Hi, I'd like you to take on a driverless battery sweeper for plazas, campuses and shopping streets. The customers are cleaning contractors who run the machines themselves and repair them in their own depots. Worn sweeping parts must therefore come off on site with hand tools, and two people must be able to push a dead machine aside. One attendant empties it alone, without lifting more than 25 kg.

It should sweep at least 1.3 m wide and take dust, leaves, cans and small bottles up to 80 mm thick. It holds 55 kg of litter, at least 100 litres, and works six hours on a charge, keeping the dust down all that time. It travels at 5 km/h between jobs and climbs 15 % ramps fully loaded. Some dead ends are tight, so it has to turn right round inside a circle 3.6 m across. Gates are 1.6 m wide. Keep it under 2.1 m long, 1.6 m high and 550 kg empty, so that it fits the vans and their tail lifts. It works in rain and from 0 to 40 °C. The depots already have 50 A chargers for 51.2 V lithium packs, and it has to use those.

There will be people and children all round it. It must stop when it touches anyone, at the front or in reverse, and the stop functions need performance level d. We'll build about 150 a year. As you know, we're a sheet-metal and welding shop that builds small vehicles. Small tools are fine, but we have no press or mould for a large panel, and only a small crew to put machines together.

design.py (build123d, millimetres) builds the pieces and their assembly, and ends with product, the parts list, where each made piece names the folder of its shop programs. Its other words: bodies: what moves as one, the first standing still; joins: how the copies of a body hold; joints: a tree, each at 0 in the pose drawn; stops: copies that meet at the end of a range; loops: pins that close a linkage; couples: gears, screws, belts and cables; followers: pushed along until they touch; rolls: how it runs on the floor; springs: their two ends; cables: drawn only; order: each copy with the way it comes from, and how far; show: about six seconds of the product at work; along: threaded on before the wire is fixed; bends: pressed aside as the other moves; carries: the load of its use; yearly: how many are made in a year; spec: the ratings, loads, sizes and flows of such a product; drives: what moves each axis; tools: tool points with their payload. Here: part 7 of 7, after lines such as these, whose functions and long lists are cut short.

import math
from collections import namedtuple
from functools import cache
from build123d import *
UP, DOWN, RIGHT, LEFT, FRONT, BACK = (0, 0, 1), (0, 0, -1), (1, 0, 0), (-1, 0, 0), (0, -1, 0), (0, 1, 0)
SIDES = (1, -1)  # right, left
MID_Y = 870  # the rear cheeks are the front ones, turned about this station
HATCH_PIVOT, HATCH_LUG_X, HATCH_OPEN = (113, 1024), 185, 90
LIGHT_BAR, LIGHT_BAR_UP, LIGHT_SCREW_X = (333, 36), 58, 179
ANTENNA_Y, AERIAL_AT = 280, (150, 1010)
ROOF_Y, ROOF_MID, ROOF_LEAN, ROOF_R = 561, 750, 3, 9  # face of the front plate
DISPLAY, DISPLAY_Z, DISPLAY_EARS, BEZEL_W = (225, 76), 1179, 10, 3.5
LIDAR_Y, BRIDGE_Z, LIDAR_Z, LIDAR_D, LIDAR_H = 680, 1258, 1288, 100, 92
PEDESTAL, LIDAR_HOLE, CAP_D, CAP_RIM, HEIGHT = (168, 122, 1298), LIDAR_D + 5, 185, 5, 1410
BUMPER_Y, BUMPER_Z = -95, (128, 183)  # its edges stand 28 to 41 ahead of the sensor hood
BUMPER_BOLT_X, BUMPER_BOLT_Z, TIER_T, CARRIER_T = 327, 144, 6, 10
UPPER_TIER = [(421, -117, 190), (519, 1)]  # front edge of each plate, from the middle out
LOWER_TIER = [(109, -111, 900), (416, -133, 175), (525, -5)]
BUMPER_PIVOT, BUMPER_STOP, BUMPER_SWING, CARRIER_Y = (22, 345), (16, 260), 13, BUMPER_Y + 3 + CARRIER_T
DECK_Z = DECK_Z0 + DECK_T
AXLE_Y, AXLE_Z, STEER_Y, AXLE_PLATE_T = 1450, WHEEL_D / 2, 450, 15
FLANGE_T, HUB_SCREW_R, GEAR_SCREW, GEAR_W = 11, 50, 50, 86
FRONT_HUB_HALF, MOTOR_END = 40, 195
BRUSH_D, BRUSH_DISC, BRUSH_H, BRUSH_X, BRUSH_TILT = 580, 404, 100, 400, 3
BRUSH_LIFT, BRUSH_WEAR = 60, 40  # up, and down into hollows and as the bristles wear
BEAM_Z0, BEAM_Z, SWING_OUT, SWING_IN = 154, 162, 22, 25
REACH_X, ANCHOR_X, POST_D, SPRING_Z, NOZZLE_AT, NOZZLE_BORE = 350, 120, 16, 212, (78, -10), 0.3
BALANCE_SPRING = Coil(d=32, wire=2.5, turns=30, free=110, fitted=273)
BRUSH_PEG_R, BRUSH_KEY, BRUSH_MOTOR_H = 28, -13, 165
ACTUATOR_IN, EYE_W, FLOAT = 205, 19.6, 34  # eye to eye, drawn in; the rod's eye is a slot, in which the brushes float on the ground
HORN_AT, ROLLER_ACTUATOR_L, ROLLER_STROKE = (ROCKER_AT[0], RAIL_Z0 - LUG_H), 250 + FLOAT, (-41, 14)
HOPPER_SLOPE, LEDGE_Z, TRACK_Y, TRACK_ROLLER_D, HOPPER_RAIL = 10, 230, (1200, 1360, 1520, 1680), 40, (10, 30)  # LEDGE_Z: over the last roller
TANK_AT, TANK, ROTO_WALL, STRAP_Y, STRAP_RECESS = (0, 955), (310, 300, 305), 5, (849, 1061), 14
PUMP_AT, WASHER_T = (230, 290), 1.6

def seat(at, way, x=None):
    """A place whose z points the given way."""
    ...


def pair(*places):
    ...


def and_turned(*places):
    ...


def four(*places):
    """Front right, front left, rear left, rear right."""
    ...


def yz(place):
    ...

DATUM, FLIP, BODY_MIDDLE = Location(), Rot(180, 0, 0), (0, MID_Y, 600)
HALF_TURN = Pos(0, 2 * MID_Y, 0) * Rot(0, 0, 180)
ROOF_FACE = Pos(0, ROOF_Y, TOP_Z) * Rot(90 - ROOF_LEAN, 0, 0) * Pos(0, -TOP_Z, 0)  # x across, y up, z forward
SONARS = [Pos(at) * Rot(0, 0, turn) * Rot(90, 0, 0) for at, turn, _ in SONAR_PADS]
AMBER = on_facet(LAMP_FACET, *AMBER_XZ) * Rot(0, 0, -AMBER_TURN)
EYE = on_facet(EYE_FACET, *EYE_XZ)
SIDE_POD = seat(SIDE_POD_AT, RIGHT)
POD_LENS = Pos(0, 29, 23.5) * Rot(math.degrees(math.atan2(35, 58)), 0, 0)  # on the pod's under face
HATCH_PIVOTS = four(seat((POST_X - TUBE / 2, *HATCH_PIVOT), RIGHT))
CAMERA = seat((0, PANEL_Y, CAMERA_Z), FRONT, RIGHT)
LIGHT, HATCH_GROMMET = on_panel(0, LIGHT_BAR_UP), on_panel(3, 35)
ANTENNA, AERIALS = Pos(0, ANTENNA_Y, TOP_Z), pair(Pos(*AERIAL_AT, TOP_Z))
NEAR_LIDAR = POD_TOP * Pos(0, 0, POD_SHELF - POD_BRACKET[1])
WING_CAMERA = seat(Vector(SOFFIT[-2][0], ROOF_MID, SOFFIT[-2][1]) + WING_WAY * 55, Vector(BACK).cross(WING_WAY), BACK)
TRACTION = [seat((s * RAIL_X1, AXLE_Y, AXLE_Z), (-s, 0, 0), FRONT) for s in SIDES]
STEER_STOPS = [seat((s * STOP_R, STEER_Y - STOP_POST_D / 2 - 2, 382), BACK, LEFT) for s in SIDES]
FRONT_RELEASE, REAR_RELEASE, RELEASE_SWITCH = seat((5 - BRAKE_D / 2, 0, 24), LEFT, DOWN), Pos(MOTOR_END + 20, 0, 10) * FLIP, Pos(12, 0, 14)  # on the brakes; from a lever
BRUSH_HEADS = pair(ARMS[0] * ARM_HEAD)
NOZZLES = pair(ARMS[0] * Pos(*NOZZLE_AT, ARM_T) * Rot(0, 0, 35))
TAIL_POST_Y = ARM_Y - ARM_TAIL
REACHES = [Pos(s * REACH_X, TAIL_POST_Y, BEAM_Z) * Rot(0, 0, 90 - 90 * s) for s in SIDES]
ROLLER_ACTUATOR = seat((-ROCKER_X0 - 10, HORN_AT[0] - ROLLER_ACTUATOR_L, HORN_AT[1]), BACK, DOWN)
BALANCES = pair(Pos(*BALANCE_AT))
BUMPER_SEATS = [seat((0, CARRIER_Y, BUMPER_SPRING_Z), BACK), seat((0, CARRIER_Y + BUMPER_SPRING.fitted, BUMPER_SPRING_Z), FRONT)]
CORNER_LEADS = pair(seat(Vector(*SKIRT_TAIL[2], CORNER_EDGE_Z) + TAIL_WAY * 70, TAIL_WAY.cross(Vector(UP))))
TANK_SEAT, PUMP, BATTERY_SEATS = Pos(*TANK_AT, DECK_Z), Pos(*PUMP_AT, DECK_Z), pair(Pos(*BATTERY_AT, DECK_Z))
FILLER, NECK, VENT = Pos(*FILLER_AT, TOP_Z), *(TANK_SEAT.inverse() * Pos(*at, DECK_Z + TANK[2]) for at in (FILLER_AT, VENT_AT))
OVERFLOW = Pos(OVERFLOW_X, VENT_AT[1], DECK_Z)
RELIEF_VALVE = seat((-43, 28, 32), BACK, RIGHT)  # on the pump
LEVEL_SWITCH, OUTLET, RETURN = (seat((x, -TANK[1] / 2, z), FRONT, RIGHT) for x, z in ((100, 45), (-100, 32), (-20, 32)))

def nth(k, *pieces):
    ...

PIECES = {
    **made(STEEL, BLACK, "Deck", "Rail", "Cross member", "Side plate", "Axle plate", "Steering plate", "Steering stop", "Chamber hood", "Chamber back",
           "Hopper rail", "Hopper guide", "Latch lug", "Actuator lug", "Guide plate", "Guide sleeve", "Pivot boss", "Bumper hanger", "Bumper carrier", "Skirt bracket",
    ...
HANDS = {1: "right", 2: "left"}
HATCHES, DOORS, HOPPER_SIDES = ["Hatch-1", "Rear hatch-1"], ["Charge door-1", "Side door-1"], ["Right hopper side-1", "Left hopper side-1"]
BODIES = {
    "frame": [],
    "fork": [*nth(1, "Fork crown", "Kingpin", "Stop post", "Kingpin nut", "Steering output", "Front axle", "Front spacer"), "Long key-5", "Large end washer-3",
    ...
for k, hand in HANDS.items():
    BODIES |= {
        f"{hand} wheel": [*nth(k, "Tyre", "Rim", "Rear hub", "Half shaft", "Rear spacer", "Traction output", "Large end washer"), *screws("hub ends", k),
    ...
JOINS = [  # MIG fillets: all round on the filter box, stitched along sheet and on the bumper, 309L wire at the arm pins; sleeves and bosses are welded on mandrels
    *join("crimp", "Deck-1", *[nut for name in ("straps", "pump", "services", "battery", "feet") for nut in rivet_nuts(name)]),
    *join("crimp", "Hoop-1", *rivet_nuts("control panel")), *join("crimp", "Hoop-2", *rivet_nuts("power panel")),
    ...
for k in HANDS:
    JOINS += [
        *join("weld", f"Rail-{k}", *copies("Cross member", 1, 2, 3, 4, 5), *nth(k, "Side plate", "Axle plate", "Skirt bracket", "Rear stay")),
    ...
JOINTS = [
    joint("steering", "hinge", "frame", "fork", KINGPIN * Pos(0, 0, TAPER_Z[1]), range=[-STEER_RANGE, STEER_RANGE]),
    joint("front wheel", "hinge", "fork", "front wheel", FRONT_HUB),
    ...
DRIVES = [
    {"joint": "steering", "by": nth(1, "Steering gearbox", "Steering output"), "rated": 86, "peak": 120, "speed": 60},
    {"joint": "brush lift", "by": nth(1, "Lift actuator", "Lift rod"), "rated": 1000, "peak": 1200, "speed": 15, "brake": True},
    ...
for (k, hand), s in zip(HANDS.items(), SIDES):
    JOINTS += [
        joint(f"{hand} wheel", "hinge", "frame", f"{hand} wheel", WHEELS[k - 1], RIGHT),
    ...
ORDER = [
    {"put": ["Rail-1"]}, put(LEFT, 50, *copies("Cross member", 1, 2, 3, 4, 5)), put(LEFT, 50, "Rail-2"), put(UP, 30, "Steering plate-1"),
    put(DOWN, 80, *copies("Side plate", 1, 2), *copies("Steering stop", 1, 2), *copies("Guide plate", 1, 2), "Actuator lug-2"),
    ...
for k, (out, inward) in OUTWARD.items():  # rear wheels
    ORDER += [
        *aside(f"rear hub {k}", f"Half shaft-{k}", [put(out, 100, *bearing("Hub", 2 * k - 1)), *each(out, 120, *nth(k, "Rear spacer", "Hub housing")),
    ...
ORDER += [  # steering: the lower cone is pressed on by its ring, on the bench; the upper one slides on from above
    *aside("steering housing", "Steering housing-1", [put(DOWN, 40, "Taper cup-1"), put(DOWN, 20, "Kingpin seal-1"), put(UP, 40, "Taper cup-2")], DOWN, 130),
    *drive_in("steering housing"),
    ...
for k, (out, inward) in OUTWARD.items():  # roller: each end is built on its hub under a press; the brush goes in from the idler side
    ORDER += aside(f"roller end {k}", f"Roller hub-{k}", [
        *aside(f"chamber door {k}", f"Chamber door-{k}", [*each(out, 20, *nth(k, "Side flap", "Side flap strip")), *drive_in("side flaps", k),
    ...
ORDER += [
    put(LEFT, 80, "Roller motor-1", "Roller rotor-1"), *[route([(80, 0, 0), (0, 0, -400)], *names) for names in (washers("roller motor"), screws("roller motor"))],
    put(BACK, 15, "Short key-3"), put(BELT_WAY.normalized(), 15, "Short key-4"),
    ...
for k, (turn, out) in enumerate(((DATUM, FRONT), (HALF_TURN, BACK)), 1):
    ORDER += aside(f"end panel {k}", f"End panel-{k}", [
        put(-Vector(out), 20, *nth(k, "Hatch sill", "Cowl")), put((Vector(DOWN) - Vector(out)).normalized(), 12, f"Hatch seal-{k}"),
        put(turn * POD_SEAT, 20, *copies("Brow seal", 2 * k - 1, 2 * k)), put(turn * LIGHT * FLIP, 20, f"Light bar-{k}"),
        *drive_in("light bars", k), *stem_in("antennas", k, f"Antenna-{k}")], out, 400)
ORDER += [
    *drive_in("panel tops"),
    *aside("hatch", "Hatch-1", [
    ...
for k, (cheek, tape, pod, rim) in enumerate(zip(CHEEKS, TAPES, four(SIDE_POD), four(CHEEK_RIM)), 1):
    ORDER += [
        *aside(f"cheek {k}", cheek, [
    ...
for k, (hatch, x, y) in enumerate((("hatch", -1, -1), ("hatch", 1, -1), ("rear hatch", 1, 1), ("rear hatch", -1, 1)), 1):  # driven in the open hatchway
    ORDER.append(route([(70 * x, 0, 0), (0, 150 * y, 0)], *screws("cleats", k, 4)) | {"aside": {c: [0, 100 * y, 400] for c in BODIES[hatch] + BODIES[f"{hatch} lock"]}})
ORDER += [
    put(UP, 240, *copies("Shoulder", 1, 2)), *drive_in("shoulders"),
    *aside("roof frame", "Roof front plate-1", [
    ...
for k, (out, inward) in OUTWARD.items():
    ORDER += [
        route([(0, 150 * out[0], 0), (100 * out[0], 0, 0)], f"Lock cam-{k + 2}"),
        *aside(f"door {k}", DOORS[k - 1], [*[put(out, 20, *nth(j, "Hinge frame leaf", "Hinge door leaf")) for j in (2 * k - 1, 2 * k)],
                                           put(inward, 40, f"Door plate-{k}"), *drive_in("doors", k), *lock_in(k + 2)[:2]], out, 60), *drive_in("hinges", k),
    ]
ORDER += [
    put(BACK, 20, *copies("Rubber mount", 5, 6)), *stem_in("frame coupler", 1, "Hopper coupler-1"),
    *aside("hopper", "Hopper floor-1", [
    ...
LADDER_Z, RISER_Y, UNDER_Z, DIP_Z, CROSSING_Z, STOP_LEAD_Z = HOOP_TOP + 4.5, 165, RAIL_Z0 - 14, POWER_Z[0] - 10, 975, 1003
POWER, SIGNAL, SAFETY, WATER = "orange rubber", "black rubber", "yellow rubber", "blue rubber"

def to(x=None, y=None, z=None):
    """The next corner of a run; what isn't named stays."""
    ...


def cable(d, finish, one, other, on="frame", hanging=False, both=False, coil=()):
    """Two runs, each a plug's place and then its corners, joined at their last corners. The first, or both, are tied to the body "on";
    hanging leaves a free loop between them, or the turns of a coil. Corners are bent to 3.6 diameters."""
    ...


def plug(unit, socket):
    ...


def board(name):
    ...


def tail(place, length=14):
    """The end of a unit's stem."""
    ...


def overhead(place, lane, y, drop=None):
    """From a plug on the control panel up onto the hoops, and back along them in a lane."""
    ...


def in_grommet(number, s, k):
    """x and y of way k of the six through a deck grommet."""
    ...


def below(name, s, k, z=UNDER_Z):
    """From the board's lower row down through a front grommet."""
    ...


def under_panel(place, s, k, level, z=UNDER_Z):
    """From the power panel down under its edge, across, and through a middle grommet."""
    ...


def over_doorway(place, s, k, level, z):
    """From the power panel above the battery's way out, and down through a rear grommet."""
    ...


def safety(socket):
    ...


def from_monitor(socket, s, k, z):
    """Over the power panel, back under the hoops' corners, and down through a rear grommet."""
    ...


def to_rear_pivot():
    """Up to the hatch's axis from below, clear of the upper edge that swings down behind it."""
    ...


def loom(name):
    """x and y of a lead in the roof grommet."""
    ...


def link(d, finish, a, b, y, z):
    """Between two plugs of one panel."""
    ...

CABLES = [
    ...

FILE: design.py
    cable(10, WATER, [TANK_SEAT * RETURN * Pos(0, 0, 24), to(-80, 620, DECK_Z + 7), to(y=PUMP_AT[1] + 42), to(x=20)],
          [PUMP * RELIEF_VALVE * seat((-13, 0, 14), LEFT), to(x=110)]),
    cable(10, WATER, [TANK_SEAT * VENT * Pos(0, 0, 24)], [OVERFLOW * Pos(0, 0, 26), to(z=DECK_Z + TANK[2] + 61)]),
    cable(5, SIGNAL, [PUMP * seat((20, 0, 59), UP), to(z=543), to(y=95), to(z=588)], [board("pump"), to(y=95)]),
    cable(10, WATER, [TANK_SEAT * OUTLET * Pos(0, 0, 24), to(y=660, z=DECK_Z + 7), to(y=PUMP_AT[1]), to(x=20)], [PUMP * seat((-66, 0, 32), LEFT), to(x=110)]),
    cable(5, SIGNAL, overhead(board("level"), 100, 770, 600), [TANK_SEAT * LEVEL_SWITCH * Pos(0, 0, 16), to(y=770)]),

    cable(8, POWER, overhead(board("24 V"), -200, 730, 990), [plug("Converter 24 V", "out"), to(y=730), to(z=900)]),
    cable(7, POWER, overhead(plug("Computer", "12 V"), -212, 745, 990), [plug("Converter 12 V", "computer"), to(y=745), to(z=900)]),
    cable(6, POWER, overhead(plug("Ethernet switch", "12 V"), -230, 760, 990), [plug("Converter 12 V", "switch"), to(y=760), to(z=900)]),
    cable(4, POWER, overhead(plug("Router", "12 V"), 130, 780, CROSSING_Z), [plug("Converter 12 V", "router"), to(y=780), to(z=CROSSING_Z)]),
    cable(4, POWER, [plug("Converter 12 V", "roof lidar"), to(z=965), to(*loom("lidar supply")), to(z=1130)], [Pos(0, LIDAR_Y - 4, LIDAR_Z) * FLIP, to(z=1220)]),

    cable(5, SIGNAL, overhead(board("safety"), -50, 520, 990), [safety("CAN"), to(y=520)]),
    cable(5, SIGNAL, overhead(board("drives"), 66, 720, 990), [plug("Sweeping drive", "CAN"), to(y=720)]),
    cable(5, SIGNAL, [board("computer"), to(y=127)], [plug("Computer", "CAN"), to(y=127)]),
    link(5, SIGNAL, board("sonar"), plug("Sonar unit", "CAN"), 160, 640),
    link(5, SIGNAL, plug("Computer", "speaker"), plug("Speaker", "in"), 125, 725),
    link(5, SIGNAL, plug("Computer", "network"), plug("Ethernet switch", "computer"), 110, 865),
    link(5, SIGNAL, plug("Computer", "position"), plug("Inertial unit", "computer"), 125, 722),
    link(5, SIGNAL, plug("Ethernet switch", "router"), plug("Router", "network"), 162, 915),
    cable(6, SIGNAL, overhead(plug("Ethernet switch", "roof lidar"), -222, 480) + [to(x=0), to(*loom("lidar"))], [Pos(*loom("lidar"), LIDAR_Z) * FLIP]),
    cable(5, SIGNAL, overhead(plug("Computer", "display"), *loom("display"), DISPLAY_Z), [tail(ROOF_FACE * Pos(14, DISPLAY_Z, 0), 28)]),
    cable(3, SIGNAL, [tail(HALF_TURN * CAMERA, 10), to(y=2 * MID_Y - 70), to(-20, *yz(HATCH_PIVOTS[2])), to(x=-50)],
          overhead(plug("Computer", "rear camera"), -130, 1540, CROSSING_Z) + to_rear_pivot(), "rear hatch"),
    cable(3, SIGNAL, [tail(CAMERA), to(y=70), to(20, *HATCH_PIVOT), to(x=50)], [plug("Computer", "camera"), to(y=HATCH_PIVOT[0]), to(x=160, z=HATCH_PIVOT[1])], "hatch"),
    *[cable(d, finish, [NEAR_LIDAR * seat((x, 48, -8), BACK), *[tuple((HATCH_GROMMET * Pos(x, 0, z)).position) for z in (50, -25)],
                        to(-20, HATCH_PIVOT[0], HATCH_PIVOT[1] - low), to(x=-50)], [*run, to(None, HATCH_PIVOT[0], HATCH_PIVOT[1] - low)], "hatch")
      for d, finish, x, low, run in ((5, SIGNAL, -3, 0, [plug("Ethernet switch", "near lidar"), to(y=HATCH_PIVOT[0]), to(x=-165, z=960)]),
                                     (4, POWER, 3, 5, [plug("Converter 12 V", "near lidar"), to(y=790), to(z=985), to(x=-110), to(z=LADDER_Z), to(y=RISER_Y),
                                                       to(z=CROSSING_Z), to(y=HATCH_PIVOT[0])]))],
    cable(5, SIGNAL, [tail(LIGHT * Pos(-8, 0, 0), 24)], [board("bar 1"), to(y=75)]),
    cable(5, SIGNAL, overhead(board("bar 2"), 150, 1585, CROSSING_Z) + [to(260, 1600)],
          [HALF_TURN * LIGHT * seat((-LIGHT_BAR[0] / 2, 0, -20), LEFT), to(x=200), to(y=1640), to(260, 1600), to(z=CROSSING_Z)]),
]
for (k, hand), s in zip(HANDS.items(), SIDES):
    edge = seat((s * 60, (UPPER_TIER, LOWER_TIER)[k - 1][0][1] + 6, (BUMPER_Z[1] + TIER_T + 2.5, BUMPER_Z[0] - TIER_T - 3)[k - 1]), BACK)
    (hose_x, hose_y), (edge_x, edge_y) = in_grommet(0, s, 3), in_grommet(0, s, 4)
    CABLES += [
        *[cable(d, finish, [TRACTION[k - 1] * seat((x, 0, GEAR_W / 2 - r), DOWN), to(x=in_grommet(2, s, way)[0]), to(z=z - 60)], over_doorway(socket, s, way, level, z))
          for socket, d, finish, x, r, way, level, z in ((plug("Traction drive", f"motor {k}"), 8, POWER, 170, 40, 1, 935, 330),
                                                         (safety(f"brake {k}"), 5, SAFETY, MOTOR_END + 8, 38, 4, 952, 320),
                                                         (plug("Traction drive", f"encoder {k}"), 5, SIGNAL, MOTOR_END + 52, 29, 3, 935, 310))],
        cable(4, SAFETY, [TRACTION[k - 1] * REAR_RELEASE * RELEASE_SWITCH, to(x=in_grommet(2, s, 5)[0]), to(z=270)], from_monitor(f"release {k}", s, 5, 330)),
        cable(4, SAFETY, [CORNER_LEADS[k - 1], to(y=1660), to(z=330)], [*from_monitor(f"corner {k}", s, 0, 330), to(y=1600)]),
        cable(7, POWER, [BRUSH_HEADS[k - 1] * seat((-s * 34, 0, BRUSH_MOTOR_H - 12), (-s, 0, 0))],
              [*under_panel(plug("Sweeping drive", f"brush {k}"), s, 4, 700), to(y=400), to(x=s * 250)], f"{hand} arm", True),
        cable(5, SIGNAL, [REACHES[k - 1] * seat((-65, s * 15, 18), BACK if s > 0 else FRONT), to(z=230), to(x=s * 190)], below(f"reach {k}", s, 0), "brush beam", True),
        cable(7, WATER, [NOZZLES[k - 1] * Pos(0, 0, 24), to(z=245), to(x=s * BRUSH_X)],
              [PUMP * seat((-43 + 9 * s, -28, 42), FRONT), to(y=hose_y if k == 1 else 215), to(x=hose_x - s * 80), to(hose_x, hose_y), to(z=UNDER_Z)], f"{hand} arm", True),
        cable(5, SIGNAL, [tail(STEER_STOPS[k - 1], 40), to(y=290)], [*below(f"limit {k}", s, 1, STEER_STOPS[0].position.Z), to(y=290)]),
        cable(5, SIGNAL, [tail(pair(EYE)[k - 1])], below(f"lamp {k}", s, 5, 350)),
        cable(4, SAFETY, [edge, to(y=-75), to(x=s * 205), to(y=-5), to(z=270), to(None, *BUMPER_PIVOT), to(x=s * 240)],
              [safety(f"edge {k}"), to(z=545), to(x=edge_x), to(y=edge_y), to(z=BUMPER_PIVOT[1]), to(y=BUMPER_PIVOT[0])], "bumper"),
        cable(5, SIGNAL, [board(f"corner {k}"), to(y=100), to(x=s * 165), to(z=935), to(x=s * 330)], [tail(four(AMBER)[k - 1])]),
        cable(5, SIGNAL, overhead(board(f"corner {5 - k}"), s * 164, 1560, CROSSING_Z), [tail(four(AMBER)[4 - k])]),
        cable(3, SIGNAL, overhead(plug("Computer", f"wing {k}"), *loom(f"wing {k}"), 1125) + [to(s * 390, ROOF_MID)], [tail(pair(WING_CAMERA)[k - 1], 10)]),
        cable(3, SIGNAL, overhead(plug("Router", f"aerial {k}"), 216 - 8 * k, AERIAL_AT[1] - 150 * (k - 1)), [tail(AERIALS[k - 1])]),
        cable(3, SIGNAL, overhead(plug("Inertial unit", f"antenna {k}"), 212 + 8 * k, and_turned(ANTENNA)[k - 1].position.Y), [tail(and_turned(ANTENNA)[k - 1])]),
    ]
for k, pod in enumerate(four(SIDE_POD), 1):
    x, y, z = pod.position
    CABLES.append(cable(3, SIGNAL, overhead(plug("Computer", f"pod {k}"), math.copysign(86 if k < 3 else 78, x), y, z - 10),
                        [pod * POD_LENS * seat((0, -9, -8), (0, -0.95, -0.31)), tuple((pod * Pos(0, -10, -30.5)).position)]))
for k, sonar in enumerate(four(*SONARS), 1):
    if k < 5:
        CABLES.append(cable(4, SIGNAL, [tail(sonar), to(z=500 + 12 * k), to(y=78 + 6 * k)], [plug("Sonar unit", k), to(y=78 + 6 * k), to(z=500 + 12 * k + 60 * (k > 2))]))
    else:
        lane = math.copysign(176 + 10 * (1 - k % 2), sonar.position.X)
        CABLES.append(cable(4, SIGNAL, overhead(plug("Sonar unit", k), lane, 1545 + 30 * (k % 2), 935), [tail(sonar), to(z=935)]))

product = {
    "name": "Driverless plaza sweeper",
    "yearly": 150,
    "pieces": PIECES,
    "bodies": BODIES,
    "joins": JOINS,
    "joints": JOINTS,
    "drives": DRIVES,
    "loops": [{"between": ["roller float bush", "rocker"], "at": list((ROLLER_ACTUATOR * Pos(0, 0, ROLLER_ACTUATOR_L)).position), "axis": RIGHT}],
    "couples": [{"follows": "roller motor", "drive": "roller", "between": ["Motor pulley-1", "Roller pulley-1"], "belt": "Belt-1"}],
    "followers": [{"joint": f"{hand} swing", "between": nth(k, "Spring post", "Reach rod"), "toward": 1} for k, hand in HANDS.items()],
    "stops": [*[{"joint": f"{hand} swing", "at": -SWING_IN, "between": [f"Spring post-{k}", "Lift beam-1"]} for k, hand in HANDS.items()],
              *[{"joint": f"{name} float", "at": at, "between": nth(k, "Float bush", "Lift rod")} for k, name in enumerate(("brush", "roller"), 1) for at in (0, FLOAT)],
              *[{"joint": f"{hand} handle", "at": at, "between": nth(k, "Handle", "Handle plate")} for k, hand in HANDS.items() for at in (0, 90)],
              *[{"joint": "bumper", "at": at, "between": ["Bumper arm-1", "Actuator pin-6"]} for at in (0, BUMPER_SWING)]],
    "springs": [*[{"copy": f"Arm spring-{k}", "from": ["brush beam", [s * (ANCHOR_X + POST_D / 2), TAIL_POST_Y, SPRING_Z]],
                   "to": [f"{hand} arm", [s * (BRUSH_X - POST_D / 2), TAIL_POST_Y, SPRING_Z]]} for (k, hand), s in zip(HANDS.items(), SIDES)],
                *[{"copy": f"Balance spring-{k}", "from": ["brush beam", list(p.position)], "to": ["frame", list(p.position + (0, 0, BALANCE_SPRING.fitted))]}
                  for k, p in enumerate(BALANCES, 1)],
                {"copy": "Bumper spring-1", "from": ["bumper", list(BUMPER_SEATS[0].position)], "to": ["frame", list(BUMPER_SEATS[1].position)]}],
    "bends": [*[[f"Hatch seal-{k}", HATCHES[k - 1]] for k in HANDS], *[[f"Door seal-{k}", DOORS[k - 1]] for k in HANDS]],
    "rolls": {"along": FRONT, "wheels": [["right wheel", "Tyre-1"], ["left wheel", "Tyre-2"], ["front wheel", "Tyre-3"]]},
    "cables": CABLES,
    "order": ORDER,
    "tools": [{"on": "Hopper floor-1", "at": [0, AXLE_Y, LEDGE_Z], "payload_kg": 55}],
    "carries": [{"on": ["Hopper floor-1"], "newtons": 540}],
    "spec": {"size": [None, 1858, HEIGHT], "grams": 470000, "volts": 51.2, "watts": 1080, "run_hours": 6,  # the mean draw of a six-hour shift
             "flows": [{"of": "water", "bar": 0.03, "bore": 6, "in": list((FILLER * Pos(0, 0, -20)).position), "out": list((TANK_SEAT * OUTLET * Pos(0, 0, 22)).position)}]},
    "show": [
        {"move": {"brush lift": BRUSH_LIFT, "roller actuator": -40, "roller float": 0}, "seconds": 0.8},
        {"move": {"steering": 60, "shaker": 1440}, "seconds": 0.8},
        {"move": {"steering": 0, "brush lift": 0, "roller actuator": 0}, "seconds": 1},
        {"move": {"roll": 400, "right reach": 18, "left reach": 18, "right brush": -720, "left brush": 720, "roller": -1800, "fan": 3600}, "seconds": 1.5, "steady": True},
        {"move": {"roll": 1200, "right brush": -2160, "left brush": 2160, "roller": -5400, "fan": 10800}, "seconds": 3, "steady": True},
    ],
}
